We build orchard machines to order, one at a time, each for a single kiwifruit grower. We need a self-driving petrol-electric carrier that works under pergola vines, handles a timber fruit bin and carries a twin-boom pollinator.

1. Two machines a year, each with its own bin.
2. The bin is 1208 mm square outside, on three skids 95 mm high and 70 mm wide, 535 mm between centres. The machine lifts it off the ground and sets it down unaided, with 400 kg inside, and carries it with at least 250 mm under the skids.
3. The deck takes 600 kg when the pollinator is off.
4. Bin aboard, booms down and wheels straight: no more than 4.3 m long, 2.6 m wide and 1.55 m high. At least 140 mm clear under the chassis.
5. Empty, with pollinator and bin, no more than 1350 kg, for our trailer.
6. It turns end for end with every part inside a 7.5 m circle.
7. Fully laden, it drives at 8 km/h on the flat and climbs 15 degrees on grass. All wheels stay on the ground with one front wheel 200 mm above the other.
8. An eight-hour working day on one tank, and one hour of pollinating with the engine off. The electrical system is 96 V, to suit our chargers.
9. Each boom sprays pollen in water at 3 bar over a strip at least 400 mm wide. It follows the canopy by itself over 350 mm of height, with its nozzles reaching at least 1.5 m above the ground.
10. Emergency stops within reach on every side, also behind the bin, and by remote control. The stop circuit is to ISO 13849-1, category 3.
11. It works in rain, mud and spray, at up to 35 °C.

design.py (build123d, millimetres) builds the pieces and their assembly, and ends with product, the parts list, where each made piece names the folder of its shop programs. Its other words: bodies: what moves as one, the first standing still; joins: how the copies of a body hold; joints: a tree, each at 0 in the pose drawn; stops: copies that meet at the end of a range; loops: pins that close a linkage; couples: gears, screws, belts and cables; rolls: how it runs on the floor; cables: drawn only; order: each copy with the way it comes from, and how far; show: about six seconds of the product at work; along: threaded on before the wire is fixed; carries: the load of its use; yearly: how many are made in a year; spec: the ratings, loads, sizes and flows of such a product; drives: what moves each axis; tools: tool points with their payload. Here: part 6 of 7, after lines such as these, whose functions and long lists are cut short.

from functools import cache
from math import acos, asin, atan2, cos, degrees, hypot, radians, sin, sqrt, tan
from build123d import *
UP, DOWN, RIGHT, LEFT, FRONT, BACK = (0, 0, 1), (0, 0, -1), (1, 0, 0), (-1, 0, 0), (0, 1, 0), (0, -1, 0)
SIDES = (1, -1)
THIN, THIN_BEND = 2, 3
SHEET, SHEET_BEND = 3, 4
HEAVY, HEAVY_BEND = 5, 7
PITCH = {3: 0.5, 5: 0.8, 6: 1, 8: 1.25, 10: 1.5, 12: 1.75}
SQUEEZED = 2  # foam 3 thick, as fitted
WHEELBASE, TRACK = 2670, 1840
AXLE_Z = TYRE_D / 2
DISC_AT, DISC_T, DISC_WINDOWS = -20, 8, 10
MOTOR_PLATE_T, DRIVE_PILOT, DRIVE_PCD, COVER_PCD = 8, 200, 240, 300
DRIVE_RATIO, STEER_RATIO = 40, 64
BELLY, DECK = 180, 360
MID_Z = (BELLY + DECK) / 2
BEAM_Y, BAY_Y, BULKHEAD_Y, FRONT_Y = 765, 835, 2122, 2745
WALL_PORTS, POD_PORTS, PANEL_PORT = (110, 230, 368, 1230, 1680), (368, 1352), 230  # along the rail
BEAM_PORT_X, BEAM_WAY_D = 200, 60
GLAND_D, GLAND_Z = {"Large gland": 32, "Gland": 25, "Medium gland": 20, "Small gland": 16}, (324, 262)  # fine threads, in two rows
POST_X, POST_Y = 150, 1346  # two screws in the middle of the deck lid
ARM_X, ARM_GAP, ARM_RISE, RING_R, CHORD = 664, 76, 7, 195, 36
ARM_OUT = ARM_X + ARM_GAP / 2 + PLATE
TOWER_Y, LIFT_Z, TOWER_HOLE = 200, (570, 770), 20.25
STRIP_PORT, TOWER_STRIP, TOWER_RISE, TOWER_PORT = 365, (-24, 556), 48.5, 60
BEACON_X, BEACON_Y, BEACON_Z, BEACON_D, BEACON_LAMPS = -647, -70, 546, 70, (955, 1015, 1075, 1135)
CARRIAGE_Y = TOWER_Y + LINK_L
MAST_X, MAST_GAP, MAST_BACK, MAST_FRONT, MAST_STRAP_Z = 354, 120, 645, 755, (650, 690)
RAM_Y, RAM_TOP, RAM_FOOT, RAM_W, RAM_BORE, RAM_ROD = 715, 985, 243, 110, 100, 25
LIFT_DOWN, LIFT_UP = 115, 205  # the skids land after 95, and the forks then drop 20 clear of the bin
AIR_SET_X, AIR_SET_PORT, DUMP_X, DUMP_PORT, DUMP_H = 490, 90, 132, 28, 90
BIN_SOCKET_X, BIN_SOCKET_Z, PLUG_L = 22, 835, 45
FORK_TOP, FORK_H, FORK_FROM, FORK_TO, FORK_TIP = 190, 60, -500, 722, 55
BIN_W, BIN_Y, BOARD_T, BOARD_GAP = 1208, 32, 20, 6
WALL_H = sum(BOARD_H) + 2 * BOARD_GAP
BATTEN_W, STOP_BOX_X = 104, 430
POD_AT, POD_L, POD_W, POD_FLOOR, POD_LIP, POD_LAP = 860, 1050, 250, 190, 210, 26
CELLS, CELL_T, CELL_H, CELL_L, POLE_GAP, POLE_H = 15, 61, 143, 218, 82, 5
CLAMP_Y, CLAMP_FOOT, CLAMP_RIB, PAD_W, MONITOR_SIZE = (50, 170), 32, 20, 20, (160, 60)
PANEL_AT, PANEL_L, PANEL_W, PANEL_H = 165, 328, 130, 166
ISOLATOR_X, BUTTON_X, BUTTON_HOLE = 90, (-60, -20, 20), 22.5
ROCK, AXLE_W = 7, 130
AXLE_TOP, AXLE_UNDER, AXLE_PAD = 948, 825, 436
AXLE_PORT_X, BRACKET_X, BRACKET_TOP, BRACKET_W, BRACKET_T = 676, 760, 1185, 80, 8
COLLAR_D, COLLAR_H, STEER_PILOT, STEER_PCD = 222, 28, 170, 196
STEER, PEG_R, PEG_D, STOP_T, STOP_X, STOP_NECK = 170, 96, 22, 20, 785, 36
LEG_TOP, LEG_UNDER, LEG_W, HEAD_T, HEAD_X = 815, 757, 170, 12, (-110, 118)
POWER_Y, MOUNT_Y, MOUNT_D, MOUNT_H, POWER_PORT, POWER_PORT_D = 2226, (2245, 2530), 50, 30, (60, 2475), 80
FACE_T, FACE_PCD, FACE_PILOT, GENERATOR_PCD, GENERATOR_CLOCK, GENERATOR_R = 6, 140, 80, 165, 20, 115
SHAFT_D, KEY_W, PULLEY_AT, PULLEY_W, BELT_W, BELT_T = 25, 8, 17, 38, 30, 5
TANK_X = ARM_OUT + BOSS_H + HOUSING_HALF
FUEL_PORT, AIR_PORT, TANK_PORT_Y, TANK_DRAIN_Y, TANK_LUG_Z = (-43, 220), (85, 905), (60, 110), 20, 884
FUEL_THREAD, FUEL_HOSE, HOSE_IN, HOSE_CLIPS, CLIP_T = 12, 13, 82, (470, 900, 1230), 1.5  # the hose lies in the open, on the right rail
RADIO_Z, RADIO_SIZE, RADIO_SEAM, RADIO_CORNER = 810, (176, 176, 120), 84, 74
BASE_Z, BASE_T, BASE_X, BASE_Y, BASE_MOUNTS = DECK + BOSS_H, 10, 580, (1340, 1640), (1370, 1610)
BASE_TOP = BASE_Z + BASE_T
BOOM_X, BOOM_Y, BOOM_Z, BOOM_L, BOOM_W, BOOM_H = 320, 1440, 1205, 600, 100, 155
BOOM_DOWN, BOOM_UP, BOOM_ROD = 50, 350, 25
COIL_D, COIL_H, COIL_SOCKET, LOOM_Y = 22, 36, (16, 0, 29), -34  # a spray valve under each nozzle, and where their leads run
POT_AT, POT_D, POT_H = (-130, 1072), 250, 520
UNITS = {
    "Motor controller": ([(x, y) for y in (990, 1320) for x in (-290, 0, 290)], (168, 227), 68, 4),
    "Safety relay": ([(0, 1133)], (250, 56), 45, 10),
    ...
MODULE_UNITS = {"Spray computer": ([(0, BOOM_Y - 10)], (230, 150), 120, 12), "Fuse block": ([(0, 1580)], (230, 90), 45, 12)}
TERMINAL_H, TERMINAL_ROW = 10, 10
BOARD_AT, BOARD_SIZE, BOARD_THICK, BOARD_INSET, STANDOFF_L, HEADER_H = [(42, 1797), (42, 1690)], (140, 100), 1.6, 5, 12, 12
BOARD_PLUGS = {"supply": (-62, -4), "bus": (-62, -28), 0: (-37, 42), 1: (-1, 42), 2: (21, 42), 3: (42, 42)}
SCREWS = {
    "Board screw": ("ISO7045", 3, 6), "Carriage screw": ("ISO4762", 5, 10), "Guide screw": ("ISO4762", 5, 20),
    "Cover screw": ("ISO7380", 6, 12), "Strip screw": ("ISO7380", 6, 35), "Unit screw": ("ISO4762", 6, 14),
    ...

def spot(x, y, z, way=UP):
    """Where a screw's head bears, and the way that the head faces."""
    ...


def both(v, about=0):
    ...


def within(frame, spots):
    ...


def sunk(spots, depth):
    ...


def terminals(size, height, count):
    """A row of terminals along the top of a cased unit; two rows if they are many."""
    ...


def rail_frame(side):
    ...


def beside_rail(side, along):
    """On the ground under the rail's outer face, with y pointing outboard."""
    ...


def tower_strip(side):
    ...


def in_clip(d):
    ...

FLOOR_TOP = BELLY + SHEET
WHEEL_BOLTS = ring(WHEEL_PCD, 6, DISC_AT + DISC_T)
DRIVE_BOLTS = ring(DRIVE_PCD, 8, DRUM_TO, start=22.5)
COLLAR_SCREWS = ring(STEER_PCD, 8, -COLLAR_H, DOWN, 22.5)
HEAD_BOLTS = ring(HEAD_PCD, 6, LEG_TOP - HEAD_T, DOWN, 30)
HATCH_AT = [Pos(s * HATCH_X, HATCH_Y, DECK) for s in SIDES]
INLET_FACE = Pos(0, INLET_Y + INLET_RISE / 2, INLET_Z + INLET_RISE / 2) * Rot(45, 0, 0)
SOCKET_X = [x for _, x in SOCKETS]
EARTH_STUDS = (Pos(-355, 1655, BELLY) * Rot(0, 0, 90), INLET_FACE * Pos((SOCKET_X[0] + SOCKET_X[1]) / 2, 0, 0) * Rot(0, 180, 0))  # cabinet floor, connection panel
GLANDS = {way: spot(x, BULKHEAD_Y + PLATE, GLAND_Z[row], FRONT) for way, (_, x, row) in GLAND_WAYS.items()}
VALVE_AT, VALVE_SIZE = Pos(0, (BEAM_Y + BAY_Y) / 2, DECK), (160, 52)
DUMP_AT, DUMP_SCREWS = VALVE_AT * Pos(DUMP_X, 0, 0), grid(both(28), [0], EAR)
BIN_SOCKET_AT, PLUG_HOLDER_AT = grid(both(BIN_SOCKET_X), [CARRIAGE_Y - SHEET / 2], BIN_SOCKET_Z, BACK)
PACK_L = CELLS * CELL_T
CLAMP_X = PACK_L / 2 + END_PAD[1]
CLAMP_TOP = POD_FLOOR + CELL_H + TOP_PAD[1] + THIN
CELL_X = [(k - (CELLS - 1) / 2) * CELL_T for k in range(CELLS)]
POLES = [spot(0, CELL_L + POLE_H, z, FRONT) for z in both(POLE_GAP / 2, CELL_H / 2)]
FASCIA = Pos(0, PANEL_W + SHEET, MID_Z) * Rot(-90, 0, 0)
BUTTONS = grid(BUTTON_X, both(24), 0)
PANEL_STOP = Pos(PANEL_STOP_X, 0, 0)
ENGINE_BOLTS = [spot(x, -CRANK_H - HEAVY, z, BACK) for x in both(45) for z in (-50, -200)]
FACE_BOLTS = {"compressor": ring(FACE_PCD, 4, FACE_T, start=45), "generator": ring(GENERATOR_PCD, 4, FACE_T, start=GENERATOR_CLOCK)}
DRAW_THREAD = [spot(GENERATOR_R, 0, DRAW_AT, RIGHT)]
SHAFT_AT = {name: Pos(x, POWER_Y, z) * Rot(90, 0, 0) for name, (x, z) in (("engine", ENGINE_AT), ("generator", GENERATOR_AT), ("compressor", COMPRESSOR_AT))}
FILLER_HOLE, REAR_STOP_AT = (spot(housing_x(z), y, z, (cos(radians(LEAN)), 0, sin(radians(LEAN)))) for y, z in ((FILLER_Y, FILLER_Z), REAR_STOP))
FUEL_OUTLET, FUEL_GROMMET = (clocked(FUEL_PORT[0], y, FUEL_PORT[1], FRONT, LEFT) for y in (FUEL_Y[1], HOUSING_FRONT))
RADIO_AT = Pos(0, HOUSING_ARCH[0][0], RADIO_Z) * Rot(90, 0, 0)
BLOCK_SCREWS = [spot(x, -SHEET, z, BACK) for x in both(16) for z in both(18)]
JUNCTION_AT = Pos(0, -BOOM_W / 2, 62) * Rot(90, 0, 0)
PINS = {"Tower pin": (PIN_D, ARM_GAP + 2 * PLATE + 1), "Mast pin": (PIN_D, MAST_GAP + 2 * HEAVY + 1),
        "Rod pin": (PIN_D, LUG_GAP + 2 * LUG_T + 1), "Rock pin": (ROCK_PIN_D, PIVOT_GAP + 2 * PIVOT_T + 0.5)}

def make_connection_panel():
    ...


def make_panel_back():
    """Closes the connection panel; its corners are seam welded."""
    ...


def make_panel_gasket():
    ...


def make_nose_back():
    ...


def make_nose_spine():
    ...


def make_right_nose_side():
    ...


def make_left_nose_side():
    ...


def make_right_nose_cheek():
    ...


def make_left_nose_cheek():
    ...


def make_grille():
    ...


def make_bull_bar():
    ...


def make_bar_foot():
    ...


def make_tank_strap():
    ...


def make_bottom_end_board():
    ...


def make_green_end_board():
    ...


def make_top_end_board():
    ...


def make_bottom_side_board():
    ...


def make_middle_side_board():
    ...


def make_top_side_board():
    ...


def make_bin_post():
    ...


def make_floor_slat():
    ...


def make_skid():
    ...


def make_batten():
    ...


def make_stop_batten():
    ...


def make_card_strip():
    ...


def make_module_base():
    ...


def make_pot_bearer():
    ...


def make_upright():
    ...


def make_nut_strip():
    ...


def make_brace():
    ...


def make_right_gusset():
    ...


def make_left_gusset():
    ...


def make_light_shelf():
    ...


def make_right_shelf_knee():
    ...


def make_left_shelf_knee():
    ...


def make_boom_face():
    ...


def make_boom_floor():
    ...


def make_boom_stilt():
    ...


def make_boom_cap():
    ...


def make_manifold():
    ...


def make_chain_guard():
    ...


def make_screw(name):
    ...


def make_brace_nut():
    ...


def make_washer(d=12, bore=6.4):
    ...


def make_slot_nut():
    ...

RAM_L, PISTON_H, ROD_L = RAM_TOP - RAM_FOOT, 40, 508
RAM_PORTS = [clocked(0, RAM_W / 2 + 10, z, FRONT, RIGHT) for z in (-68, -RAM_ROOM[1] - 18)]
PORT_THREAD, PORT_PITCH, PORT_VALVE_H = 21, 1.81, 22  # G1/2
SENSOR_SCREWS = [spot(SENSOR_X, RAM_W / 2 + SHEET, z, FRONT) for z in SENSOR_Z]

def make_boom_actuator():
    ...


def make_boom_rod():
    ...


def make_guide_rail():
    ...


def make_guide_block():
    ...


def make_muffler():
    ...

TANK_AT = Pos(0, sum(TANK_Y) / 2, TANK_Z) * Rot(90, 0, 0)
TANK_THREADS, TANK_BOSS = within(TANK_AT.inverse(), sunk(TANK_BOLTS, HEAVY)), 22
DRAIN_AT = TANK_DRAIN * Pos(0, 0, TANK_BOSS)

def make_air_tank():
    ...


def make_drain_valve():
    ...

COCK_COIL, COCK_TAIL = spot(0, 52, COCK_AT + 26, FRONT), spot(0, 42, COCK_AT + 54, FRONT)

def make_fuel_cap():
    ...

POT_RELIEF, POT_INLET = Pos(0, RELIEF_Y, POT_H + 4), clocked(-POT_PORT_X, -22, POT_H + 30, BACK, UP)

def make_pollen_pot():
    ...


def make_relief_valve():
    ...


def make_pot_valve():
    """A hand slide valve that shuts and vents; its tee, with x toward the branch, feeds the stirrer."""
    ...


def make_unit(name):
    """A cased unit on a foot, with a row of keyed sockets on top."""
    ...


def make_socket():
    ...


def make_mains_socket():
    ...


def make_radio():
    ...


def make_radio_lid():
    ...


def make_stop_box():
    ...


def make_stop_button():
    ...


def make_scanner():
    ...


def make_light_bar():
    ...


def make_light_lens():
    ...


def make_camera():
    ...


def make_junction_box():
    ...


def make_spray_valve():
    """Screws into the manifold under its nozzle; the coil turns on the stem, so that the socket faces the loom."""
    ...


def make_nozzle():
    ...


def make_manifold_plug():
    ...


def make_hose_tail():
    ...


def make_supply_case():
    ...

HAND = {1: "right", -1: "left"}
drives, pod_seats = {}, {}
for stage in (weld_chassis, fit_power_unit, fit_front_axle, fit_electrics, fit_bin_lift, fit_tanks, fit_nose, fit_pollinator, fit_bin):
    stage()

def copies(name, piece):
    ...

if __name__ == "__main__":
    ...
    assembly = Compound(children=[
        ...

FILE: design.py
        *copies("Fuel cap", make_fuel_cap()),  # Fuel cap
        *copies("Air tank", make_air_tank()),  # Air tank
        *copies("Drain valve", make_drain_valve()),  # Drain valve
        *copies("Tank strap", make_tank_strap()),  # Tank strap
        *copies("Radio", make_radio()),  # Radio
        *copies("Radio lid", make_radio_lid()),  # Radio lid
        *copies("Nose spine", make_nose_spine()),  # Nose spine
        *copies("Nose back", make_nose_back()),  # Nose back
        *copies("Right nose side", make_right_nose_side()),  # Right nose side
        *copies("Right nose cheek", make_right_nose_cheek()),  # Right nose cheek
        *copies("Left nose side", make_left_nose_side()),  # Left nose side
        *copies("Left nose cheek", make_left_nose_cheek()),  # Left nose cheek
        *copies("Grille", make_grille()),  # Grille
        *copies("Muffler", make_muffler()),  # Muffler
        *copies("Scanner", make_scanner()),  # Scanner
        *copies("Bull bar", make_bull_bar()),  # Bull bar
        *copies("Bar foot", make_bar_foot()),  # Bar foot
        *copies("Connection panel", make_connection_panel()),  # Connection panel
        *copies("Panel back", make_panel_back()),  # Panel back
        *copies("Panel gasket", make_panel_gasket()),  # Panel gasket
        *copies("Mains socket", make_mains_socket()),  # Mains socket
        *copies("Data socket", make_socket()),  # Data socket
        *copies("Power socket", make_socket()),  # Power socket
        *copies("Charge socket", make_mains_socket()),  # Charge socket
        *copies("Module base", make_module_base()),  # Module base
        *copies("Upright", make_upright()),  # Upright
        *copies("Upright bolt", make_screw("Upright bolt")),  # Upright bolt
        *copies("Slot nut", make_slot_nut()),  # Slot nut
        *copies("Right gusset", make_right_gusset()),  # Right gusset
        *copies("Left gusset", make_left_gusset()),  # Left gusset
        *copies("Slot screw", make_screw("Slot screw")),  # Slot screw
        *copies("Right shelf knee", make_right_shelf_knee()),  # Right shelf knee
        *copies("Left shelf knee", make_left_shelf_knee()),  # Left shelf knee
        *copies("Light shelf", make_light_shelf()),  # Light shelf
        *copies("Camera", make_camera()),  # Camera
        *copies("Light bar", make_light_bar()),  # Light bar
        *copies("Light lens", make_light_lens()),  # Light lens
        *copies("Nut strip", make_nut_strip()),  # Nut strip
        *copies("Guide rail", make_guide_rail()),  # Guide rail
        *copies("Guide block", make_guide_block()),  # Guide block
        *copies("Guide screw", make_screw("Guide screw")),  # Guide screw
        *copies("Boom actuator", make_boom_actuator()),  # Boom actuator
        *copies("Boom rod", make_boom_rod()),  # Boom rod
        *copies("Spray computer", make_unit("Spray computer")),  # Spray computer
        *copies("Fuse block", make_unit("Fuse block")),  # Fuse block
        *copies("Boom face", make_boom_face()),  # Boom face
        *copies("Boom stilt", make_boom_stilt()),  # Boom stilt
        *copies("Boom floor", make_boom_floor()),  # Boom floor
        *copies("Junction box", make_junction_box()),  # Junction box
        *copies("Chain guard", make_chain_guard()),  # Chain guard
        *copies("Carriage screw", make_screw("Carriage screw")),  # Carriage screw
        *copies("Manifold", make_manifold()),  # Manifold
        *copies("Hose tail", make_hose_tail()),  # Hose tail
        *copies("Manifold plug", make_manifold_plug()),  # Manifold plug
        *copies("Spray valve", make_spray_valve()),  # Spray valve
        *copies("Boom cap", make_boom_cap()),  # Boom cap
        *copies("Nozzle", make_nozzle()),  # Nozzle
        *copies("Pot bearer", make_pot_bearer()),  # Pot bearer
        *copies("Brace", make_brace()),  # Brace
        *copies("Brace screw", make_screw("Brace screw")),  # Brace screw
        *copies("Brace nut", make_brace_nut()),  # Brace nut
        *copies("Pollen pot", make_pollen_pot()),  # Pollen pot
        *copies("Relief valve", make_relief_valve()),  # Relief valve
        *copies("Pot valve", make_pot_valve()),  # Pot valve
        *copies("Bin post", make_bin_post()),  # Bin post
        *copies("Bottom side board", make_bottom_side_board()),  # Bottom side board
        *copies("Bin screw", make_screw("Bin screw")),  # Bin screw
        *copies("Middle side board", make_middle_side_board()),  # Middle side board
        *copies("Top side board", make_top_side_board()),  # Top side board
        *copies("Bottom end board", make_bottom_end_board()),  # Bottom end board
        *copies("Green end board", make_green_end_board()),  # Green end board
        *copies("Top end board", make_top_end_board()),  # Top end board
        *copies("Floor slat", make_floor_slat()),  # Floor slat
        *copies("Skid", make_skid()),  # Skid
        *copies("Stop batten", make_stop_batten()),  # Stop batten
        *copies("Batten", make_batten()),  # Batten
        *copies("Card strip", make_card_strip()),  # Card strip
        *copies("Stop box", make_stop_box()),  # Stop box
        *copies("Stop button", make_stop_button()),  # Stop button
        *copies("Stop box screw", make_screw("Stop box screw")),  # Stop box screw
        *copies("Strip screw", make_screw("Strip screw")),  # Strip screw
        *copies("Washer", make_washer()),  # Washer
        *copies("Supply case", make_supply_case()),  # Supply case
    ])


def made(material, finish, *names):
    return {name: {"folder": name.lower().replace(" ", "_"), "material": material, "finish": finish} for name in names}


def bought(what, finish, material, grams, *threads, **more):
    return {"bought": what, "finish": finish, "material": material, "grams": grams, **({"threads": sum(threads, [])} if threads else {}), **more}


def thread(d, spots, depth, male=False, pitch=None):
    return [{"male": male, "d": d, "pitch": pitch or PITCH[d], "from": list(s.position), "to": list((s * Pos(0, 0, -depth)).position)} for s in spots]


def hinge(name, on, moves, at, axis, span=None, **more):
    return {"name": name, "type": "hinge", "on": on, "moves": moves, "at": list(at), "axis": list(axis), **({"range": span} if span else {}), **more}


def slide(name, on, moves, at, span):
    return {"name": name, "type": "slide", "on": on, "moves": moves, "at": list(at), "axis": list(UP), "range": span}


STEEL, ALLOY, BLACK, GREY, PALE = "mild steel S235", "aluminium 5052-H32", "#17181b paint", "#c4c7c9 paint", "#b9bfb4 paint"
DRIVE = "wheel motor 96 V 6.4 kW with 40:1 planetary gearbox, 24 V park brake and encoder"
STEERING = "steering motor 96 V 1.5 kW with 64:1 planetary gearbox and absolute encoder"
WHEEL = "wheel 15 x 10 with lug tyre 29 x 12.5-15"
RAM = "air cylinder ISO 15552, bore 100, stroke 320, with magnet, rear eye MP4 and rod eye"
ACTUATOR = "ball screw servo cylinder 24 V 400 W, stroke 400, with brake and encoder"
GUIDE = "profile rail size 20 x 640 with two ball carriages"

ENGINE = "air-cooled V-twin petrol motor 690 cm3 16.5 kW"
GENERATOR = "permanent-magnet generator 96 V 14 kW"
COMPRESSOR = "engine-driven vehicle air compressor 8 bar, 250 l/min at 3600 rpm, 6000 rpm at most, with 24 V clutch, fan and unloader"
SWIVEL, BREAKAWAY = "swivel eye for conduit 23", "breakaway plug and socket 24 V, 6 poles, IP67; parted, every pole is open"
BRIDGE = "coded bridging plug, 6 poles, parked in its blind holder"
BEACON, RADIO, STOP, LAMP = "signal tower 24 V 6 W on pole", "radio remote receiver 24 V 5 W, CAN, two stop relays", "emergency stop station, two NC contacts 24 V", "LED light bar 24 V 120 W"
shaft_end = thread(8, [Pos(0, 0, PULLEY_AT + PULLEY_W - 1)], 16)
button_thread = thread(22, [Pos()], 16, True, 1.5)

pieces = {
    **made(STEEL, BLACK, "Cross beam", "Beam wall", "Beam cap", "Right rail", "Left rail", "Rail wall", "Cabinet floor", "Bulkhead", "Deck ledge", "Corner gusset", "Mount boss", "Buffer seat",
           "Rear pivot plate", "Front plate", "Nose pan", "Lower arm strip", "Arm strip", "Arm spacer", "Tower strip", "Beacon plate", "Ram lug", "Hub drum", "Motor plate",
           "Lower axle web", "Upper axle web", "Axle top", "Axle bottom", "Rock boss", "Steering collar", "Leg back", "Knee rib", "Leg head",
           "Pod tray", "Cell stop", "Cell clamp", "Panel box", "Panel plate", "Power plate", "Power rib", "Face plate", "Bull bar", "Bar foot", "Tank strap", "Pin keeper", "Collar shroud", "Collar yoke", "Housing stay"),
    **made(STEEL, GREY, "Lift arm", "Arm eye", "Arm sleeve", "Mast strap", "Cross tube", "Stub tie", "Mast boss", "Socket tab"),
    "Mast keeper": made(STEEL, GREY, "Pin keeper")["Pin keeper"],
    **made("structural steel S355", GREY, "Mast cheek", "Lift stub", "Fork", "Mast back", "Heel plate"),
    **made("structural steel S355", BLACK, "Steering stop", "Steering peg", "Bump plate", "Inner arm plate", "Outer arm plate", "Axle face", "Front leg cheek", "Rear leg cheek", "Leg throat"),
    **made("stainless steel 304", "stainless steel", *PINS, "Pin cap", "Rock pin cap", "Nut strip"),
    **made(ALLOY, BLACK, "Deck lid", "Front lid", "Pod cover", "Connection panel", "Panel back", "Nose spine", "Right nose side", "Left nose side", "Right nose cheek", "Left nose cheek",
           "Grille", "Outer housing side", "Inner housing side", "Housing arch", "Housing front", "Tank saddle", "Chain guard", "Hub cover", "Belt guard", "Guard front", "Housing doubler", "Lidar bracket",
           "Stay pad", "Nose back"),
    **made(ALLOY, "aluminium", "Mudguard", "Mudguard rib", "Fascia", "Fuel tank wrap", "Fuel tank back", "Fuel tank end", "Fuel tank front", "Pot bearer", "Right gusset", "Left gusset", "Light shelf", "Right shelf knee", "Left shelf knee"),
    **made(ALLOY, PALE, "Boom face", "Boom floor", "Boom cap"),
    **made("aluminium 6061-T6", "aluminium", "Tank foot", "Outlet boss", "Module base", "Lid post"),
    **made("aluminium 6061-T6", BLACK, "Housing foot"),
    **made("aluminium 6063-T6", "aluminium", "Upright", "Brace", "Manifold", "Card strip"),
    **made("aluminium 6063-T6", PALE, "Boom stilt"),
    **made("pine", "#756c5c paint", "Bottom end board", "Top end board", "Bottom side board", "Middle side board", "Top side board", "Bin post", "Floor slat", "Skid", "Batten", "Stop batten"),
    **made("pine", "#2f8a55 paint", "Green end board"),
    **made("copper", "tin", "Busbar"), **made("PC V0", "black plastic", "Pod liner"), **made("FR4", "green", "Relay board"),
    **made("foam", "black rubber", "Deck gasket", "Hatch gasket", "Cell pad", "Cell end pad", "Pod top gasket", "Pod side gasket", "Panel gasket"),
    **{name: {"bought": f"{kind} {'' if kind == 'WOOD' else 'M'}{d}x{length}"} for name, (kind, d, length) in SCREWS.items()},
    "Lock nut": {"bought": "ISO7040 M6"}, "Brace nut": {"bought": "ISO4032 M8"}, "Clinch nut": {"bought": "CLINCH M6"}, "Washer": {"bought": "ISO7089 M6"}, "Standoff": {"bought": f"STANDOFF M3x{STANDOFF_L}"},
    "M8 lock nut": {"bought": "ISO7040 M8"}, "M8 washer": {"bought": "ISO7089 M8"},
    "Stud": {"bought": "STUD M6x18"}, "Lid spacer": bought("spacer washer 6.4 x 12 x 2", "stainless steel", "stainless steel", 1.3),
    "Lidar screw": bought("socket cap screw 1/4-20 x 5/8", "stainless steel", "stainless steel", 6, thread(6.35, [Pos()], 15.9, True, 1.27)),
    "Slot nut": bought("T-slot nut M8", "zinc steel", "steel", 13, thread(8, [Pos()], 6)),
    "Eye bush": bought("flanged oil-filled bronze bush 20 x 24 x 25", "bronze", "bronze", 35),
    "Sleeve bush": bought("flanged oil-filled bronze bush 60 x 65 x 40", "bronze", "bronze", 190),
    "Sleeve shim": bought("pack of three shim rings DIN 988 60 x 75 x 1", "stainless steel", "stainless steel", 37),
    "Rock bush": bought("flanged oil-filled bronze bush 40 x 46 x 40", "bronze", "bronze", 155),
    "Grommet": bought("membrane grommet 42 x 50", "black rubber", "rubber EPDM", 8), "Small grommet": bought("membrane grommet 20 x 28", "black rubber", "rubber EPDM", 4),
    "Leg grommet": bought("membrane grommet 42 x 50 for 4 mm plate", "black rubber", "rubber EPDM", 9), "Drum grommet": bought("membrane grommet 42 x 50", "black rubber", "rubber EPDM", 8),
    "Beam grommet": bought("membrane grommet 52 x 60", "black rubber", "rubber EPDM", 10), "Engine grommet": bought("membrane grommet 72 x 80 for 5 mm plate", "black rubber", "rubber EPDM", 16),
    "Fuel grommet": bought("membrane grommet 20 x 28 for 5 mm plate", "black rubber", "rubber NBR", 5),
    **{name: bought(f"cable gland M{d} x 1.5", "black plastic", "PA6", grams, thread(d, [Pos()], 9, True, 1.5)) for (name, d), grams in zip(GLAND_D.items(), (34, 20, 13, 9))},
    "Hose clip": bought("rubber-lined P-clip 13", "stainless steel", "stainless steel", 12), "Conduit clip": bought("rubber-lined P-clip 23", "stainless steel", "stainless steel", 18),
    "Conduit swivel": bought(SWIVEL, "black plastic", "PA6", 25), "Swivel eye": bought(SWIVEL, "black plastic", "PA6", 12),
    "Buffer": bought("rubber buffer 60 x 20, M10 stud", "black rubber", "rubber NR", 120, thread(10, [Pos()], 16, True)),
    "Engine mount": bought("rubber mount 50 x 30, M10 male and female", "black rubber", "rubber NR", 130, thread(10, [Pos()], 16, True), thread(10, [Pos(0, 0, MOUNT_H)], 17)),
    "Tyre": bought(WHEEL, "black rubber", "rubber NR", 21000), "Rim": bought(WHEEL, "black paint", "steel", 10000),
    "Drive gearbox": bought(DRIVE, "dark grey paint", "ductile iron", 10000, thread(10, sunk(DRIVE_BOLTS, MOTOR_PLATE_T), 17)),
    "Drive hub": bought(DRIVE, "steel", "steel", 7000, thread(12, sunk(WHEEL_BOLTS, DISC_T), 20)),
    "Drive motor": bought(DRIVE, "aluminium", "aluminium", 8500), "Drive rotor": bought(DRIVE, "steel", "steel", 3000),
    "Park brake": bought(DRIVE, "zinc steel", "steel", 2200), "Drive encoder": bought(DRIVE, "black plastic", "PA6", 150),
    "Steering gearbox": bought(STEERING, "grey paint", "ductile iron", 7000, thread(8, sunk(COLLAR_SCREWS, COLLAR_H), 14)),
    "Steering output": bought(STEERING, "steel", "steel", 5000, thread(10, within(Pos(0, 0, -AXLE_TOP), sunk(HEAD_BOLTS, HEAD_T)), 15.5)),
    "Steering motor": bought(STEERING, "#7d8280 paint", "aluminium", 5000), "Steering rotor": bought(STEERING, "steel", "steel", 1800),
    "Steering encoder": bought(STEERING, "#7d8280 paint", "aluminium", 400),
    "Lift cylinder": bought(RAM, "aluminium", "aluminium", 5500, thread(PORT_THREAD, RAM_PORTS, 12, pitch=PORT_PITCH), thread(5, sunk(SENSOR_SCREWS, SHEET), 10)),
    "Lift rod": bought(RAM, "chrome", "steel", 2600),
    "Port valve": bought("pilot check valve with throttle, G1/2 with thread seal", "nickel", "brass", 130, thread(PORT_THREAD, [Pos()], 10, True, PORT_PITCH)),
    "Lift sensor": bought("magnetic position sensor 24 V 1 W, range 320, 4 to 20 mA", "black plastic", "PA6", 90),
    "Lift valve": bought("5/3 exhaust-centre solenoid valve block G1/2, 24 V 5 W", "aluminium", "aluminium", 1100),
    "Air set": bought("filter regulator G3/8 with water separator, gauge and bracket, set to 6 bar", "grey plastic", "aluminium", 550),
    "Dump valve": bought("3/2 normally closed solenoid dump valve G3/8, 24 V 3 W, with soft start, lockable hand shut-off and silencer", "aluminium", "aluminium", 450),
    "Boom actuator": bought(ACTUATOR, "black paint", "aluminium", 4800), "Boom rod": bought(ACTUATOR, "chrome", "steel", 1100, thread(10, [Pos()], 22)),
    "Guide rail": bought(GUIDE, "steel", "steel", 1400), "Guide block": bought(GUIDE, "steel", "steel", 300, thread(5, sunk(BLOCK_SCREWS, SHEET), 9)),
    "Engine": bought(ENGINE, "dark grey paint", "aluminium", 42000, thread(10, sunk(ENGINE_BOLTS, HEAVY), 20)), "Engine shaft": bought(ENGINE, "steel", "steel", 2000, shaft_end),
    "Generator": bought(GENERATOR, "aluminium", "aluminium", 17000, thread(8, sunk(FACE_BOLTS["generator"], FACE_T), 14), thread(8, DRAW_THREAD, 22)), "Generator shaft": bought(GENERATOR, "steel", "steel", 2000, shaft_end),
    "Compressor": bought(COMPRESSOR, "aluminium", "aluminium", 6500, thread(8, sunk(FACE_BOLTS["compressor"], FACE_T), 14)), "Compressor shaft": bought(COMPRESSOR, "steel", "steel", 1800, shaft_end),
    "Large pulley": bought("toothed pulley HTD 56-8M-30 without flanges, bore 25 with keyway", "aluminium", "aluminium", 1500),
    "Small pulley": bought("toothed pulley HTD 44-8M-30 with flanges, bore 25 with keyway", "aluminium", "aluminium", 950),
    "Belt": bought("toothed belt HTD 1520-8M-30", "black rubber", "rubber CR", 260),
    "Muffler": bought("exhaust silencer 152 x 380 with mounting ears", "stainless steel", "stainless steel", 3200),
    "Air tank": bought("certified air receiver 62 l 11 bar with relief valve", "#1d2026 paint", "steel", 21000, thread(8, TANK_THREADS, 12), thread(12, [TANK_AT.inverse() * DRAIN_AT], 20)),
    "Drain valve": bought("automatic float drain valve 11 bar, M12 with bonded seal", "nickel", "brass", 160, thread(12, [Pos()], 12, True)),
    "Filler neck": bought("weld-on filler neck M52 x 2", "aluminium", "aluminium 6061-T6", 70, thread(52, [Pos(0, 0, 28)], 17, True, 2)),
    "Spill bowl": bought("filler spill bowl for a 56 neck, with drain tail", "black rubber", "rubber NBR", 35),
    "Fuel cap": bought("vented fuel cap M52 x 2", "#c9ced4 paint", "aluminium", 160, thread(52, [Pos(0, 0, 28)], 16, pitch=2)),
    "Pollen pot": bought("stainless pressure pot 20 l 4 bar with stirrer, air regulator, dip tube and twin outlet tap", "stainless steel", "stainless steel", 11000, thread(12, [POT_RELIEF, POT_INLET], 12)),
    "Relief valve": bought("safety relief valve set to 3.6 bar, 600 l/min, with hand lift, M12 with bonded seal", "stainless steel", "stainless steel", 70, thread(12, [Pos()], 10, True)),
    "Pot valve": bought("3/2 hand slide valve with branch tee, M12 with bonded seal", "nickel", "brass", 80, thread(12, [Pos()], 10, True)),
    "Cell": bought("lithium iron phosphate cell 3.2 V 90 Ah", "yellow plastic", "PP", 3000, thread(8, POLES, 16)),
    "Cable lug": bought("cable lug 95 mm2 M8", "tin", "copper", 25), "Earth lug": bought("cable lug 6 mm2 M6", "tin", "copper", 5),
    "Pack fuse": bought("bolt-down time-lag fuse 450 A 150 V, M8 at 61", "white plastic", "copper", 70),
    "Cell monitor": bought("cell protection and balancing module, 15 cells, with thermistors, fault contacts and a low-cell contact, CAN", "black plastic", "PA6", 180),
    "Motor controller": bought("AC motor controller 96 V 180 A, CAN", "black plastic", "aluminium", 2700),
    "Computer": bought("fanless computer 12 V 60 W with digital inputs", "dark grey paint", "aluminium", 2800),
    "Converter 24 V": bought("DC-DC converter 96 V to 24 V 500 W with self-resetting electronic fuses on its outputs", "aluminium", "aluminium", 1100),
    "Module converter": bought("DC-DC converter 96 V to 24 V 3000 W with fused output and enable input", "aluminium", "aluminium", 2900),
    "Converter 12 V": bought("DC-DC converter 96 V to 12 V 500 W with self-resetting electronic fuses on its outputs", "aluminium", "aluminium", 1100),
    "Inverter": bought("inverter 96 V to 230 V 1500 W with residual current trip", "blue paint", "aluminium", 3200),
    "Ethernet switch": bought("Ethernet switch, 8 ports, 12 V 5 W", "dark grey paint", "aluminium", 400),
    "Main contactor": bought("contactor 120 V 500 A, 900 A for 30 s, 24 V coil, with precharge and mirror contact", "black plastic", "PA6", 450),
    "Charge contactor": bought("contactor 120 V 250 A, 24 V coil, with mirror contact and outputs fused 200 A, 50 A and 25 A", "black plastic", "PA6", 600),
    "Main fuse": bought("three-way fuse holder 150 V with time-lag fuses 400 A, 32 A and 16 A", "white plastic", "PA6", 450),
    "Fuse bar": bought("covered distribution bar 150 V 600 A with fused ways, 4 x 150 A and 2 x 40 A", "red plastic", "copper", 900),
    "Return bar": bought("covered distribution bar 150 V 600 A, 9 studs, slotted feet", "black plastic", "copper", 1000),
    "Safety relay": bought("two-channel safety relay 24 V 5 W, category 3, with cross-fault check, contactor feedback and hand reset", "yellow plastic", "PA6", 450),
    "Supply relay": bought("low-voltage disconnect relay 120 V 30 A with enable and override inputs; it draws nothing when open", "black plastic", "PA6", 220),
    "Precharge relay": bought("precharge relay 120 V, 24 V coil, with 22 ohm 100 W resistor, 6 A fuse and link-voltage check", "aluminium", "aluminium", 280),
    "Fuse block": bought("sealed fuse and relay block 24 V 125 A, CAN, ways 2 x 40 A, 10 A, 4 x 7.5 A and 2 x 5 A", "black plastic", "PA6", 600),
    "Filter fan": bought("filter fan 24 V 18 W, 150 m3/h, with rain hood, IP55", "black plastic", "PA6", 520),
    "Outlet filter": bought("louvred air outlet vent 300 x 90 with filter mat, IP55", "black plastic", "PA6", 220),
    "Generator controller": bought("active rectifier 96 V 150 A with engine and charge control, CAN", "aluminium", "aluminium", 3000),
    "Spray computer": bought("fanless vision computer 24 V 150 W with two servo drives", "black paint", "aluminium", 4500),
    "Green button": bought("push button 22 mm, green, 24 V", "green plastic", "PA6", 40, button_thread),
    "Black button": bought("selector switch 22 mm, black, 24 V", "black plastic", "PA6", 40, button_thread),
    "Panel stop button": bought("emergency stop button 22 mm, two NC contacts 24 V", "red plastic", "PA6", 70, button_thread),
    "Bin socket": bought(BREAKAWAY, "black plastic", "PA6", 30, button_thread), "Bin plug": bought(BREAKAWAY, "#d8c04a plastic", "PA6", 25),
    "Plug holder": bought(BRIDGE, "black plastic", "PA6", 20, button_thread), "Bridging plug": bought(BRIDGE, "black plastic", "PA6", 25),
    "Button nut": bought("lock nut M22 x 1.5", "black plastic", "PA6", 3, thread(22, [Pos(0, 0, 6)], 6, pitch=1.5)),
    "Isolator": bought("battery isolator 120 V 600 A, 900 A for 60 s, with early-break auxiliary contacts", "red plastic", "PA6", 600),
    "Power socket": bought("keyed flange socket 24 V 125 A, 2 poles, IP67", "red plastic", "PA6", 300),
    "Mains socket": bought("flange socket IEC 60309 230 V 16 A with earth pin and lid, IP67", "blue plastic", "PA6", 170),
    "Charge socket": bought("keyed flange socket for a charger, 120 V 32 A, touch-proof, with CAN, pilot contact and lid, IP67", "grey plastic", "PA6", 190),
    "Data socket": bought("keyed flange socket, Ethernet, CAN and stop loop", "grey plastic", "PA6", 180),
    "Beacon pole": bought(BEACON, "aluminium", "aluminium", 350), "Green lamp": bought(BEACON, "#1f9a3c plastic", "PC", 80), "Amber lamp": bought(BEACON, "#ff9a14 plastic", "PC", 80),
    "Red lamp": bought(BEACON, "#f0281c plastic", "PC", 80), "Beacon cap": bought(BEACON, "black plastic", "PC", 25),
    "Radio": bought(RADIO, "#e8501e plastic", "PA6", 1500), "Radio lid": bought(RADIO, "#2c5a8c plastic", "PA6", 150),
    "Stop box": bought(STOP, "#d8c04a plastic", "PC", 170), "Stop button": bought(STOP, "red plastic", "PC", 30),
    "Lidar": bought("16-layer lidar 12 V 8 W, Ethernet, with supply pair in its lead", "dark grey paint", "aluminium", 830, thread(6.35, [spot(0, 0, 0, DOWN)], 10, pitch=1.27)),
    "Scanner": bought("single-plane lidar 12 V 8 W, USB data, with supply pair in its lead", "black plastic", "PC", 370),
    "Light bar": bought(LAMP, "black paint", "aluminium", 2100), "Light lens": bought(LAMP, "white plastic", "PC", 100),
    "Camera": bought("camera 1920 x 1200 with lens, USB 3", "grey paint", "aluminium", 300),
    "Junction box": bought("valve driver box 24 V, 16 channels, CAN", "#c6ccc2 plastic", "PC", 350),
    "Spray valve": bought("screw-in solenoid needle valve 24 V 2 W, M8 with bonded seal, swivel coil with keyed socket", "black plastic", "stainless steel", 80, thread(8, [Pos()], 8, True)),
    "Nozzle": bought("spray nozzle M8 with needle seat and thread seal", "stainless steel", "stainless steel", 9, thread(8, [Pos()], 12, True)),
    "Manifold plug": bought("plug M12 with bonded seal", "stainless steel", "stainless steel", 20, thread(12, [Pos()], 12, True)),
    "Hose tail": bought("hose tail M12 x 12 with bonded seal", "stainless steel", "stainless steel", 20, thread(12, [Pos()], 10, True)),
    "Fuel cock": bought("petrol cock with normally closed solenoid valve 24 V 8 W, filter bowl and 8 mm tail, M12 with bonded seal", "brass", "brass", 520, thread(FUEL_THREAD, [Pos()], 15, True)),
    "Supply case": bought("lidded storage case 880 x 490 x 555", "#1b1b1d plastic", "PP", 6000, prop=True),
}

WHEELS = {f"{end} {HAND[s]}": (s * TRACK / 2, y, AXLE_Z) for end, y in (("rear", 0), ("front", WHEELBASE)) for s in SIDES}
# The axle rocks freely and the ground sets its angle, so one front tyre is below the others at each stop
joints = [hinge("rock", "chassis", "axle", (0, WHEELBASE, AXLE_Z), FRONT, [-ROCK, ROCK])]
loops, couples, motors = [], [], []
stops = [{"joint": "rock", "at": s * ROCK, "between": [f"Axle bottom-{k}", f"Buffer-{k}"]} for k, s in enumerate(SIDES, 1)]
for k, s in enumerate(SIDES, 1):
    hand, kingpin = HAND[s], (s * TRACK / 2, WHEELBASE, AXLE_TOP)
    gearbox, output, motor, motor_rotor, encoder = drives[f"{hand} leg"]
    joints += [hinge(f"{hand} steering", "axle", f"{hand} leg", kingpin, UP, [-STEER, STEER]), hinge(f"{hand} steering rotor", "axle", f"{hand} steering rotor", kingpin, UP)]
    joints.append(hinge(f"{hand} hoop", "axle", f"{hand} hoop", kingpin, UP, slack=True))  # the conduit drags its swivel eye round
    stops += [{"joint": f"{hand} steering", "at": end, "between": [f"Steering peg-{k}", f"Steering stop-{k}"]} for end in both(STEER)]
    couples.append({"follows": f"{hand} steering rotor", "drive": f"{hand} steering", "ratio": STEER_RATIO, "between": [motor_rotor, output], "unit": True})
    motors.append({"joint": f"{hand} steering", "by": [motor, motor_rotor], "rated": 400, "peak": 800, "speed": 90})
for name, at in WHEELS.items():
    gearbox, hub, motor, motor_rotor, *_ = drives[name]
    on = "chassis" if name.startswith("rear") else f"{name.split()[1]} leg"
    joints += [hinge(f"{name} wheel", on, f"{name} wheel", at, RIGHT), hinge(f"{name} rotor", on, f"{name} rotor", at, RIGHT)]
    couples.append({"follows": f"{name} rotor", "drive": f"{name} wheel", "ratio": DRIVE_RATIO, "between": [motor_rotor, hub], "unit": True})
    motors.append({"joint": f"{name} wheel", "by": [motor, motor_rotor], "rated": 825, "peak": 1600, "speed": 430, "brake": True})
joints.append(hinge("carriage", "right upper arm", "carriage", (ARM_X, CARRIAGE_Y, LIFT_Z[1]), RIGHT, [-25, 14]))
for s in SIDES:
    hand = HAND[s]
    for level, z in zip(("lower", "upper"), LIFT_Z):
        joints.insert(0, hinge(f"{hand} {level} arm", "chassis", f"{hand} {level} arm", (s * ARM_X, TOWER_Y, z), RIGHT, [-14, 25]))
        if (s, level) != (1, "upper"):
            loops.append({"between": [f"{hand} {level} arm", "carriage"], "at": [s * ARM_X, CARRIAGE_Y, z], "axis": list(RIGHT)})
    joints += [hinge(f"{hand} rod", "chassis", f"{hand} rod", (s * MAST_X, RAM_Y, RAM_FOOT), RIGHT, [-1, 4]),
               slide(f"{hand} ram", f"{hand} rod", f"{hand} barrel", (s * MAST_X, RAM_Y, RAM_FOOT + ROD_L), [-LIFT_DOWN, LIFT_UP]),
               slide(f"{hand} boom", "chassis", f"{hand} boom", (s * BOOM_X, BOOM_Y, BOOM_Z), [-BOOM_DOWN, BOOM_UP])]
    loops.append({"between": [f"{hand} barrel", "carriage"], "at": [s * MAST_X, RAM_Y, RAM_TOP], "axis": list(RIGHT)})
    motors += [{"joint": f"{hand} ram", "by": drives[f"{hand} ram"], "rated": 4700, "peak": 4700, "speed": 80},  # the regulator's 6 bar on the 100 bore
               {"joint": f"{hand} boom", "by": drives[f"{hand} boom"], "rated": 800, "peak": 1600, "speed": 250, "brake": True}]
joints += [hinge(name, "chassis", f"{name} shaft", at.position, FRONT) for name, at in SHAFT_AT.items()]
couples += [{"follows": name, "drive": "engine", "between": [drives[name][2], drives["engine"][2]], "belt": "Belt-1"} for name in ("generator", "compressor")]
motors.append({"joint": "engine", "by": drives["engine"][:2], "rated": 44, "peak": 48, "speed": 21600})


def xyz(frame, x=0, y=0, z=0):
    return (frame * Pos(x, y, z)).position


def lead(d, finish, *way):
    """A cable or hose along straights with round bends. A body's name among the points says what carries those that follow."""
    body, corners = "chassis", []
    for item in way:
        if isinstance(item, str):
            body = item
        else:
            corners.append((body, Vector(item)))
    runs = [b - a for (_, a), (_, b) in zip(corners, corners[1:])]
    turns = [0, *(tan(radians(a.get_angle(b)) / 2) for a, b in zip(runs, runs[1:])), 0]
    radii = [min(run.length / max(a + b, 0.01), 10 * d) for run, a, b in zip(runs, turns, turns[1:])]
    through = [(*corners[0], runs[0])]
    for k, (body, corner) in enumerate(corners[1:-1], 1):
        reach = min(radii[k - 1], radii[k]) * turns[k]
        through += [(body, corner - runs[k - 1].normalized() * reach, runs[k - 1]), (body, corner + runs[k].normalized() * reach, runs[k])]
    through.append((*corners[-1], runs[-1]))
    through = [point for point, following in zip(through, through[1:]) if (point[1] - following[1]).length > 1] + through[-1:]
    return {"d": d, "finish": finish, "through": [[body, [round(v, 1) for v in p], [round(v, 3) for v in way.normalized()]] for body, p, way in through]}


def socket(name, k, copy=0):
    spots, *shape = (UNITS | MODULE_UNITS)[name]
    return xyz(Pos(*spots[copy], FLOOR_TOP if name in UNITS else BASE_TOP) * terminals(*shape)[k], z=TERMINAL_H)


def plug(copy, name):
    return Vector(*BOARD_AT[copy], BELLY + STANDOFF_L + BOARD_THICK + HEADER_H) + Vector(BOARD_PLUGS[name])


def rise(point, z):
    """Out of a socket, and up to the height z."""
    return [point, Vector(point.X, point.Y, z)]


def jumpers(d, finish, z, *sockets):
    return [lead(d, finish, *rise(a, z), *rise(b, z)[::-1]) for a, b in zip(sockets, sockets[1:])]


def in_rail(side, along, inside, z=MID_Z):
    return xyz(rail_frame(side), along, side * inside, z - MID_Z)


def to_rear_arm(side, port, z=MID_Z):
    """From the cabinet through a wall port, and back along the rail through the cross beam."""
    return [in_rail(side, port + 70, 220, z), in_rail(side, port - 22, 38, z), (side * (ARM_X - 8), BAY_Y, z), (side * (ARM_X - 4), BEAM_Y - 40, z)]


def through_beam(side, x, z):
    """From the cabinet into the cross beam, under one of its top ports."""
    return [(side * BEAM_PORT_X + x, y, height) for y, height in ((1000, z), (900, MID_Z), (BAY_Y - 5, MID_Z), (BAY_Y - 35, MID_Z))]


def through_gland(way, before=90, after=90):
    return [xyz(GLANDS[way], z=-before), xyz(GLANDS[way], z=after)]


def up_the_axle(side, y, x=0):
    """From the nose, with a slack loop, into a window of the axle and out through its top."""
    return [(side * (195 - y), 2300, 358), (side * (290 - y), 2385 + y / 2, 386), (side * 400, 2440 + y, 386), (side * (480 + y), 2480, 386), (side * (470 + y), 2500, 560), "axle", (side * (455 + y), 2545, 700),
            (side * (510 + y), WHEELBASE + y, 745), (side * (AXLE_PORT_X + x), WHEELBASE + y, 865)]


def pod_lead(side, end):
    """From the lug at one end of a battery into the rail."""
    pod, z = beside_rail(side, POD_AT), POD_FLOOR + POLES[end > 0].position.Z
    y = CELL_L + POLE_H + SHEET + MAIN_D / 2
    return [xyz(pod, end * (PACK_L / 2 - 18), y, z), xyz(pod, end * 500, y, z), xyz(pod, end * 492, 70, MID_Z)]


def cell_leads(side):
    """A cell monitor's sense loom, and its trip and CAN lead through the rail."""
    pod, y, z, front = beside_rail(side, POD_AT), CELL_L + POLE_H + SHEET + 1.5, MID_Z + 14, -side
    middle, monitor = sum(CLAMP_Y) / 2, MONITOR_SIZE[0] / 2 - 20
    taps = [xyz(pod, x + CELL_T / 2, y, POD_FLOOR + POLES[1 - k % 2].position.Z) for k, x in enumerate(CELL_X[:-1])][:0:-1]
    over = [xyz(pod, x, v, CLAMP_TOP + 12) for x, v in ((monitor, middle + 20), (CLAMP_X - 4, middle + 20), (CLAMP_X - 4, y), (CELL_X[-2] + CELL_T / 2, y))]
    return [lead(3, RUBBER, *over, *taps),
            lead(5, WHITE, xyz(pod, front * monitor, middle - 20, CLAMP_TOP + 12), xyz(pod, front * 492, middle - 20, CLAMP_TOP + 12), xyz(pod, front * 492, 50, z), in_rail(side, POD_PORTS[1], 55, z),
                 in_rail(side, WALL_PORTS[3] + 15, 35, z), in_rail(side, WALL_PORTS[3], 150, z), *rise(safety("cells"), z + 10)[::-1])]


def valve_lead(side, valve):
    """Two cores from a boom's valve driver box to one spray valve."""
    box, end = JUNCTION_AT.position, xyz(valve, *COIL_SOCKET)
    way = (box, (0, LOOM_Y, box.Z), (0, LOOM_Y, end.Z), (end.X, LOOM_Y, end.Z), end)
    return lead(3, RUBBER, f"{HAND[side]} boom", *(xyz(Pos(side * BOOM_X, BOOM_Y, BOOM_Z), *p) for p in way))


def safety(name):
    return socket("Safety relay", ("nose", "cells", "ignition", "contactors", "supply", "board", "bin", "radio", "fuel", "panel").index(name))


def on_fascia(at, z):
    return xyz(PANEL * FASCIA * at, z=z)


RUBBER, ORANGE, YELLOW, RED, BLUE, WHITE, GREEN = (f"{colour} rubber" for colour in ("black", "orange", "yellow", "red", "blue", "white", "green"))
PLUS, MINUS, BUS, MOTOR = range(4)
MAIN_D, PHASE_D = 18, 14  # single cores of 95 and 50 mm2
CHAIN = (3, 0, 4, 1, 2, 5)  # the order in which CAN visits the motor controllers
BAR_WAYS = ((1, 12), (3, 7), (6, 12), (2, 12), (5, 7), (7, 12))  # each controller's stud on both bars, and the diameter of its links
PANEL, POT, HOUSING = beside_rail(1, PANEL_AT), Pos(*POT_AT, BASE_Z + HEAVY), Pos(TANK_X, 0, 0)
BIN_TOP, HOSE_Z = FORK_TOP + 2 * BOARD_T + WALL_H, DECK + in_clip(FUEL_HOSE).position.Z
spray_socket = lambda column, row: socket("Spray computer", 2 * column + row)
fused_way = lambda column, row: socket("Fuse block", 2 * column + row)
in_power_port = lambda x, y, z: (POWER_PORT[0] + x, POWER_PORT[1] + y, z)

# Supply rails
#   96 V: 30 cells in series, with a 450 A fuse and a cell monitor in each pod. Right battery, 600 A isolator, fuse holder; the return bar ends on the
#     left battery. All in 95 mm2 silicone cable (180 C, 450 A).
#     400 A way: the first main contactor, and behind it two branches, so that each has two contactors in series.
#       The second main contactor feeds the fuse bar, from which each motor controller has its own fused pair (wheels 150 A on 35 mm2,
#       steering 40 A on 6 mm2). With their losses the drives draw 333 A rated, and 650 A at the peak, which the controllers end after 10 s.
#       The charge contactor has fused outputs to the generator's 150 A rectifier (50 mm2), the module converter (35 A) and the inverter (18 A).
#       Its precharge relay first fills their capacitors, about 6 mF, through 22 ohm (5 A at most, 0.6 s), and lets it close under 2 V (about 50 A).
#     32 A way: the charge socket, for a mains charger that the cell monitors govern over CAN; its pilot contact bars the drives.
#     16 A way, through the supply relay, so that the controls outlast a stop but not a flat battery: the 24 V and 12 V converters.
#     Low cells: at 20% the generator controller starts the engine. At 3.0 V only the second main contactor drops, so the vehicle stands but
#       still cranks and charges. At 2.8 V a monitor's low-cell contact opens the supply relay, and with it every contactor: only the monitors' 1 mA is left.
#       While the second green button is held, it overrides the relay for a start on fresh petrol (0.2 Ah of the 2.7 Ah that remain).
#   24 V for the vehicle, 21 A, loaded to 12 A: safety relay, relay boards, contactors, brakes, valves, fans, tower, radio, compressor clutch.
#   24 V for the module, 125 A, from its own converter through the power socket on 35 mm2: the pollinator draws 63 A rated and 97 A at the booms' peak.
#     It ends on the fuse block: each boom drive 40 A on 6 mm2, the computer 10 A, each light bar 7.5 A and each valve driver box 5 A on 1.5 mm2.
#   12 V, 41 A, loaded to 12 A: the computers, the Ethernet switch and, by a fused tail into the supply pair of each one's lead, both lidars.
#   230 V, 6.5 A: the inverter feeds only the lidded mains socket, through its residual current trip. Chassis and connection panel each have an earth stud.
# Stop circuit
#   Two channels run in series through the stop buttons on the fascia, the nose, the tank housing and the bin, the radio's two relays, the cell monitors'
#     fault contacts (heat, overcharge) and the isolator's early-break contacts. The bin's buttons come through a breakaway plug: pulled or forgotten, it opens both channels.
#   To fetch a bin, the bridging plug goes from its holder into that socket. Its coding poles tell computer 1, which then allows only the joystick, at 2 km/h, and flashes amber.
#   The safety relay watches them for cross faults, reads back the three contactors' mirror contacts, and is reset by the first green button.
#   Its opening drops both main contactors and the charge contactor (generator, module, 230 V), earths the ignition, shuts the fuel valve, dumps the air
#     and takes the supply off relay board 1: the park brakes set, and the lift's check valves close.
# Drivers and inputs
#   Wheel motors (67 A, 130 A peak): controllers 1, 3, 4 and 6, by hybrid cables of 3 x 16 mm2 with brake and encoder pairs.
#   Steering motors (16 A, 32 A peak): controllers 2 and 5, by hybrid cables of 3 x 4 mm2 with encoder pairs.
#   Relay board 1, enabled by the main contactors' auxiliary contacts: module converter and pollinator enable; controller enable and
#     park brakes (4 x 1.2 A), in the controllers' CAN loom; the lift valve's two coils.
#   Relay board 2, always live and with its enable linked, so that a stop shows: the tower's three lamps; both fans, which change
#     250 m3 of air an hour and so carry off the cabinet's 1.3 kW at 16 K above the outside.
#   Panel buttons and both lift sensors: inputs of computer 1. The radio's supply and CAN run in its stop cable.
#   Generator (3 x 50 mm2), engine, compressor clutch and the cell monitors' CAN: the generator controller, which also starts the engine through the belt.
#   Boom cylinders (17 A each, 34 A peak) with their brakes and encoders, and cameras: a socket each on the spray computer.
#   Valve driver boxes and light bars (5 A each): a switched way each on the fuse block, which the spray computer works over CAN.
#   Spray valves (14 on each boom, 0.08 A each): a channel each of that boom's driver box, by a two-core lead of their own.
# Air: compressor, receiver with automatic drain, filter regulator (6 bar), dump valve, valve block. The port valves' throttles set the lift to 80 mm/s.
#   The block's through port feeds the pot valve, and that the stirrer and the pollen pot's regulator (3 bar, relieving); the pot's dip tube feeds both booms through its tee.
#   A stop or the isolator shuts the receiver off and vents the rest, while the port valves hold the bin. The 4 bar pot's relief valve lifts at 3.6 bar.
# Looms are drawn from plug to plug with their branches as short tails, and hoses without their clips and ferrules
cables = [
    # Battery and 96 V rail
    lead(MAIN_D, ORANGE, *pod_lead(1, 1), in_rail(1, POD_PORTS[0], 62), in_rail(1, PANEL_PORT + 10, 62), xyz(PANEL, PANEL_AT - PANEL_PORT - 10, 58, MID_Z), xyz(PANEL, 20, 58, MID_Z + 10), xyz(PANEL, ISOLATOR_X - 25, 92, MID_Z + 10)),
    lead(MAIN_D, ORANGE, xyz(PANEL, ISOLATOR_X - 25, 92, MID_Z - 10), xyz(PANEL, 20, 58, MID_Z - 12), xyz(PANEL, PANEL_AT - PANEL_PORT + 8, 60, MID_Z - 8), in_rail(1, PANEL_PORT - 7, 170, MID_Z - 7),
         (430, 1200, 300), (370, 1650, 300), (290, 1880, 296), *rise(socket("Main fuse", 3), 296)[::-1]),
    lead(MAIN_D, ORANGE, *pod_lead(1, -1), in_rail(1, POD_PORTS[1], 55), in_rail(1, WALL_PORTS[3] + 5, 42), in_rail(1, WALL_PORTS[3], 140), (255, 2100, 288),
         (-255, 2100, 288), in_rail(-1, WALL_PORTS[3], 140), in_rail(-1, WALL_PORTS[3] + 5, 42), in_rail(-1, POD_PORTS[1], 55), *pod_lead(-1, 1)[::-1]),
    lead(MAIN_D, RUBBER, *pod_lead(-1, -1), in_rail(-1, POD_PORTS[0], 130), *rise(socket("Return bar", 0), 280)[::-1]),
    *jumpers(MAIN_D, ORANGE, 303, socket("Main fuse", 0), socket("Main contactor", 2)), *jumpers(MAIN_D, ORANGE, 303, socket("Main contactor", 0), socket("Main contactor", 2, 1)),
    *jumpers(MAIN_D, ORANGE, 303, socket("Main contactor", 0, 1), socket("Fuse bar", 0)),
    *(link for copy, (stud, d) in enumerate(BAR_WAYS) for bar, pole, finish, z in (("Fuse bar", PLUS, ORANGE, 314), ("Return bar", MINUS, RUBBER, 299))
      for link in jumpers(d, finish, z, socket(bar, stud), socket("Motor controller", pole, copy))),
    *jumpers(MAIN_D, ORANGE, 325, socket("Main contactor", 0), socket("Charge contactor", 4)),
    *(link for across in ((4, 2), (3, 0)) for link in jumpers(4, ORANGE, 268, socket("Charge contactor", across[0]), socket("Precharge relay", across[1]))),
    *jumpers(4, RUBBER, 262, socket("Precharge relay", 1), socket("Charge contactor", 2)),
    *jumpers(PHASE_D, ORANGE, 300, socket("Charge contactor", 3), socket("Generator controller", 6)), *jumpers(PHASE_D, RUBBER, 300, socket("Generator controller", 5), socket("Return bar", 8)),
    *jumpers(8, ORANGE, 286, socket("Charge contactor", 0), socket("Module converter", PLUS)), *jumpers(8, RUBBER, 290, socket("Module converter", MINUS), socket("Return bar", 4)),
    *jumpers(6, ORANGE, 290, socket("Charge contactor", 1), socket("Inverter", PLUS)), *jumpers(6, RUBBER, 296, socket("Inverter", MINUS), socket("Return bar", 4)),
    *jumpers(5, ORANGE, 280, socket("Main fuse", 2), socket("Supply relay", 3)), *jumpers(5, ORANGE, 280, socket("Supply relay", 2), socket("Converter 24 V", PLUS), socket("Converter 12 V", PLUS)),
    *jumpers(4, WHITE, 262, safety("cells"), socket("Supply relay", 0)), *jumpers(4, RUBBER, 256, safety("panel"), socket("Supply relay", 1)),
    *jumpers(5, RUBBER, 272, socket("Converter 24 V", MINUS), socket("Converter 12 V", MINUS), socket("Return bar", 6)),
    *cell_leads(1), *cell_leads(-1),
    # Earth
    lead(4, GREEN, (-150, 1665, 205), (-150, 1640, 205), (-345, 1640, 215), xyz(EARTH_STUDS[0], 18, -14, 40), xyz(EARTH_STUDS[0], 18, 0, SHEET + THIN + 1)),
    lead(4, GREEN, xyz(INLET_FACE, SOCKET_X[0] + 14, 12, -22), xyz(INLET_FACE, SOCKET_X[0] + 14, 12, -42), xyz(EARTH_STUDS[1], 18, 0, 42), xyz(EARTH_STUDS[1], 18, 0, SHEET + THIN + 1)),
    # 24 V, 12 V, CAN and Ethernet in the cabinet
    *jumpers(6, RED, 276, socket("Converter 24 V", 2), plug(1, "supply")), *jumpers(6, RED, 282, socket("Converter 24 V", 3), safety("supply")), *jumpers(6, RED, 268, safety("board"), plug(0, "supply")),
    *jumpers(6, RED, 290, socket("Computer", 0, 0), socket("Computer", 0, 1), socket("Converter 12 V", 2), socket("Ethernet switch", 0)),
    *jumpers(6, YELLOW, 284, socket("Computer", 1, 0), socket("Ethernet switch", 1)), *jumpers(6, YELLOW, 283, socket("Computer", 1, 1), socket("Ethernet switch", 2)),
    *jumpers(6, WHITE, 282, socket("Computer", 2, 0), plug(1, "bus"), plug(0, "bus"), socket("Generator controller", 4), safety("radio"), safety("cells")),
    *jumpers(8, WHITE, 288, plug(0, 1), *(socket("Motor controller", BUS, copy) for copy in CHAIN)),
    *jumpers(5, WHITE, 250, plug(0, "bus"), plug(0, 1)), *jumpers(4, RUBBER, 240, plug(0, 0), plug(0, 1)), *jumpers(4, RUBBER, 284, plug(0, 0), socket("Module converter", 2)),
    *jumpers(5, RUBBER, 268, socket("Main contactor", 1, 1), safety("contactors"), socket("Main contactor", 1), socket("Charge contactor", 2)), *jumpers(4, RUBBER, 264, socket("Main contactor", 1), plug(0, 2)),
    lead(2, RED, *(plug(1, 2) + Vector(x, 0, z) for x, z in ((-2.5, 0), (-10, 26), (10, 26), (2.5, 0)))),  # enable link
    *jumpers(4, RUBBER, 240, plug(1, 0), plug(1, 1)),
    *(lead(4, RUBBER, *rise(plug(1, 3), 340), *rise(xyz(hatch, z=SQUEEZED), 340)[::-1]) for hatch in HATCH_AT),
    # Operator's panel, signal tower, radio, lift and stop buttons
    lead(9, RUBBER, *rise(safety("panel"), 343), (350, 1130, 343), in_rail(1, PANEL_PORT, 170, MID_Z + 14), xyz(PANEL, PANEL_AT - PANEL_PORT, 30, MID_Z + 14), on_fascia(PANEL_STOP, -80), on_fascia(PANEL_STOP, -45)),
    *jumpers(5, RUBBER, 280, socket("Computer", 3, 0), safety("panel")),
    *(lead(3, RUBBER, on_fascia(a, -45), on_fascia(a, -58), on_fascia(b, -58), on_fascia(b, -45))
      for chain in [[PANEL_STOP, *(BUTTONS[k] for k in (1, 0, 2, 3, 5, 4)), Pos(ISOLATOR_X - 18, -12, -5)]] for a, b in zip(chain, chain[1:])),
    lead(6, RUBBER, *rise(plug(1, 0), 345), (-380, 1130, 345), *to_rear_arm(-1, WALL_PORTS[0], MID_Z + 15), (-ARM_X, 440, 330), (-ARM_X, 380, 440), (-ARM_X, 200, 470),
         xyz(tower_strip(-1), 0, TOWER_PORT, -30), xyz(tower_strip(-1), 0, TOWER_PORT, 25), (BEACON_X, BEACON_Y + 12, 625)),

    lead(7, RUBBER, *rise(safety("radio"), 347), (380, 1130, 347), *to_rear_arm(1, WALL_PORTS[0], MID_Z + 15), (ARM_X + 10, 440, 330), (ARM_X + 10, 380, 450), (ARM_OUT + 12, 290, 470), (ARM_OUT + 12, 130, 740),
         (685, AIR_PORT[0], 810), (690, AIR_PORT[0], 893), (800, AIR_PORT[0], 893), (TANK_X, -100, RADIO_Z + 30), xyz(HOUSING * RADIO_AT, 0, 30)),
    lead(7, RED, xyz(HOUSING * RADIO_AT, 5, 30), xyz(HOUSING * RADIO_AT, 5, 30, -220), xyz(HOUSING * REAR_STOP_AT, z=-85) - Vector(0, 0, 60), xyz(HOUSING * REAR_STOP_AT, z=-85), xyz(HOUSING * REAR_STOP_AT, z=-45)),
    lead(6, RUBBER, *rise(plug(0, 3), 341), (100, POST_Y, 341), *through_beam(1, -5, 341), (BEAM_PORT_X - 5, 800, 475), (85, 800, 475), xyz(VALVE_AT, 85, 0, 52), xyz(VALVE_AT, 55, 0, 52)),
    lead(4, RUBBER, *rise(safety("fuel"), 333), *through_beam(1, 1, 333), xyz(VALVE_AT, BEAM_PORT_X + 1, -5, DUMP_H - 15), xyz(DUMP_AT, 14, -5, DUMP_H - 15)),
    lead(5, RUBBER, *rise(safety("fuel"), 336), *through_beam(1, 5, 336), (BEAM_PORT_X + 5, 800, 420), (260, 832, 410), (320, 832, 366), (740, 832, 366), xyz(HOUSING * FUEL_OUTLET * COCK_COIL, z=90), xyz(HOUSING * FUEL_OUTLET * COCK_COIL)),
    lead(8, RED, *rise(safety("bin"), 330), *through_beam(-1, 5, 330), (5 - BEAM_PORT_X, 800, 520), (-150, 830, 980), (-BIN_SOCKET_X, 830, 980), "carriage", xyz(BIN_SOCKET_AT, z=-110), xyz(BIN_SOCKET_AT, z=-30)),
    lead(8, RED, "carriage", xyz(BIN_SOCKET_AT, z=PLUG_L), (-BIN_SOCKET_X, 620, BIN_SOCKET_Z), (0, 560, BIN_TOP + 5), (0, -470, BIN_TOP + 5), (60, -520, BIN_TOP + 5), (STOP_BOX_X - 34, -520, BIN_TOP + 22)),
    lead(8, RUBBER, "carriage", (STOP_BOX_X - 34, -545, BIN_TOP + 20), (330, -545, BIN_TOP + 5), (-330, -545, BIN_TOP + 5), (34 - STOP_BOX_X, -545, BIN_TOP + 20)),
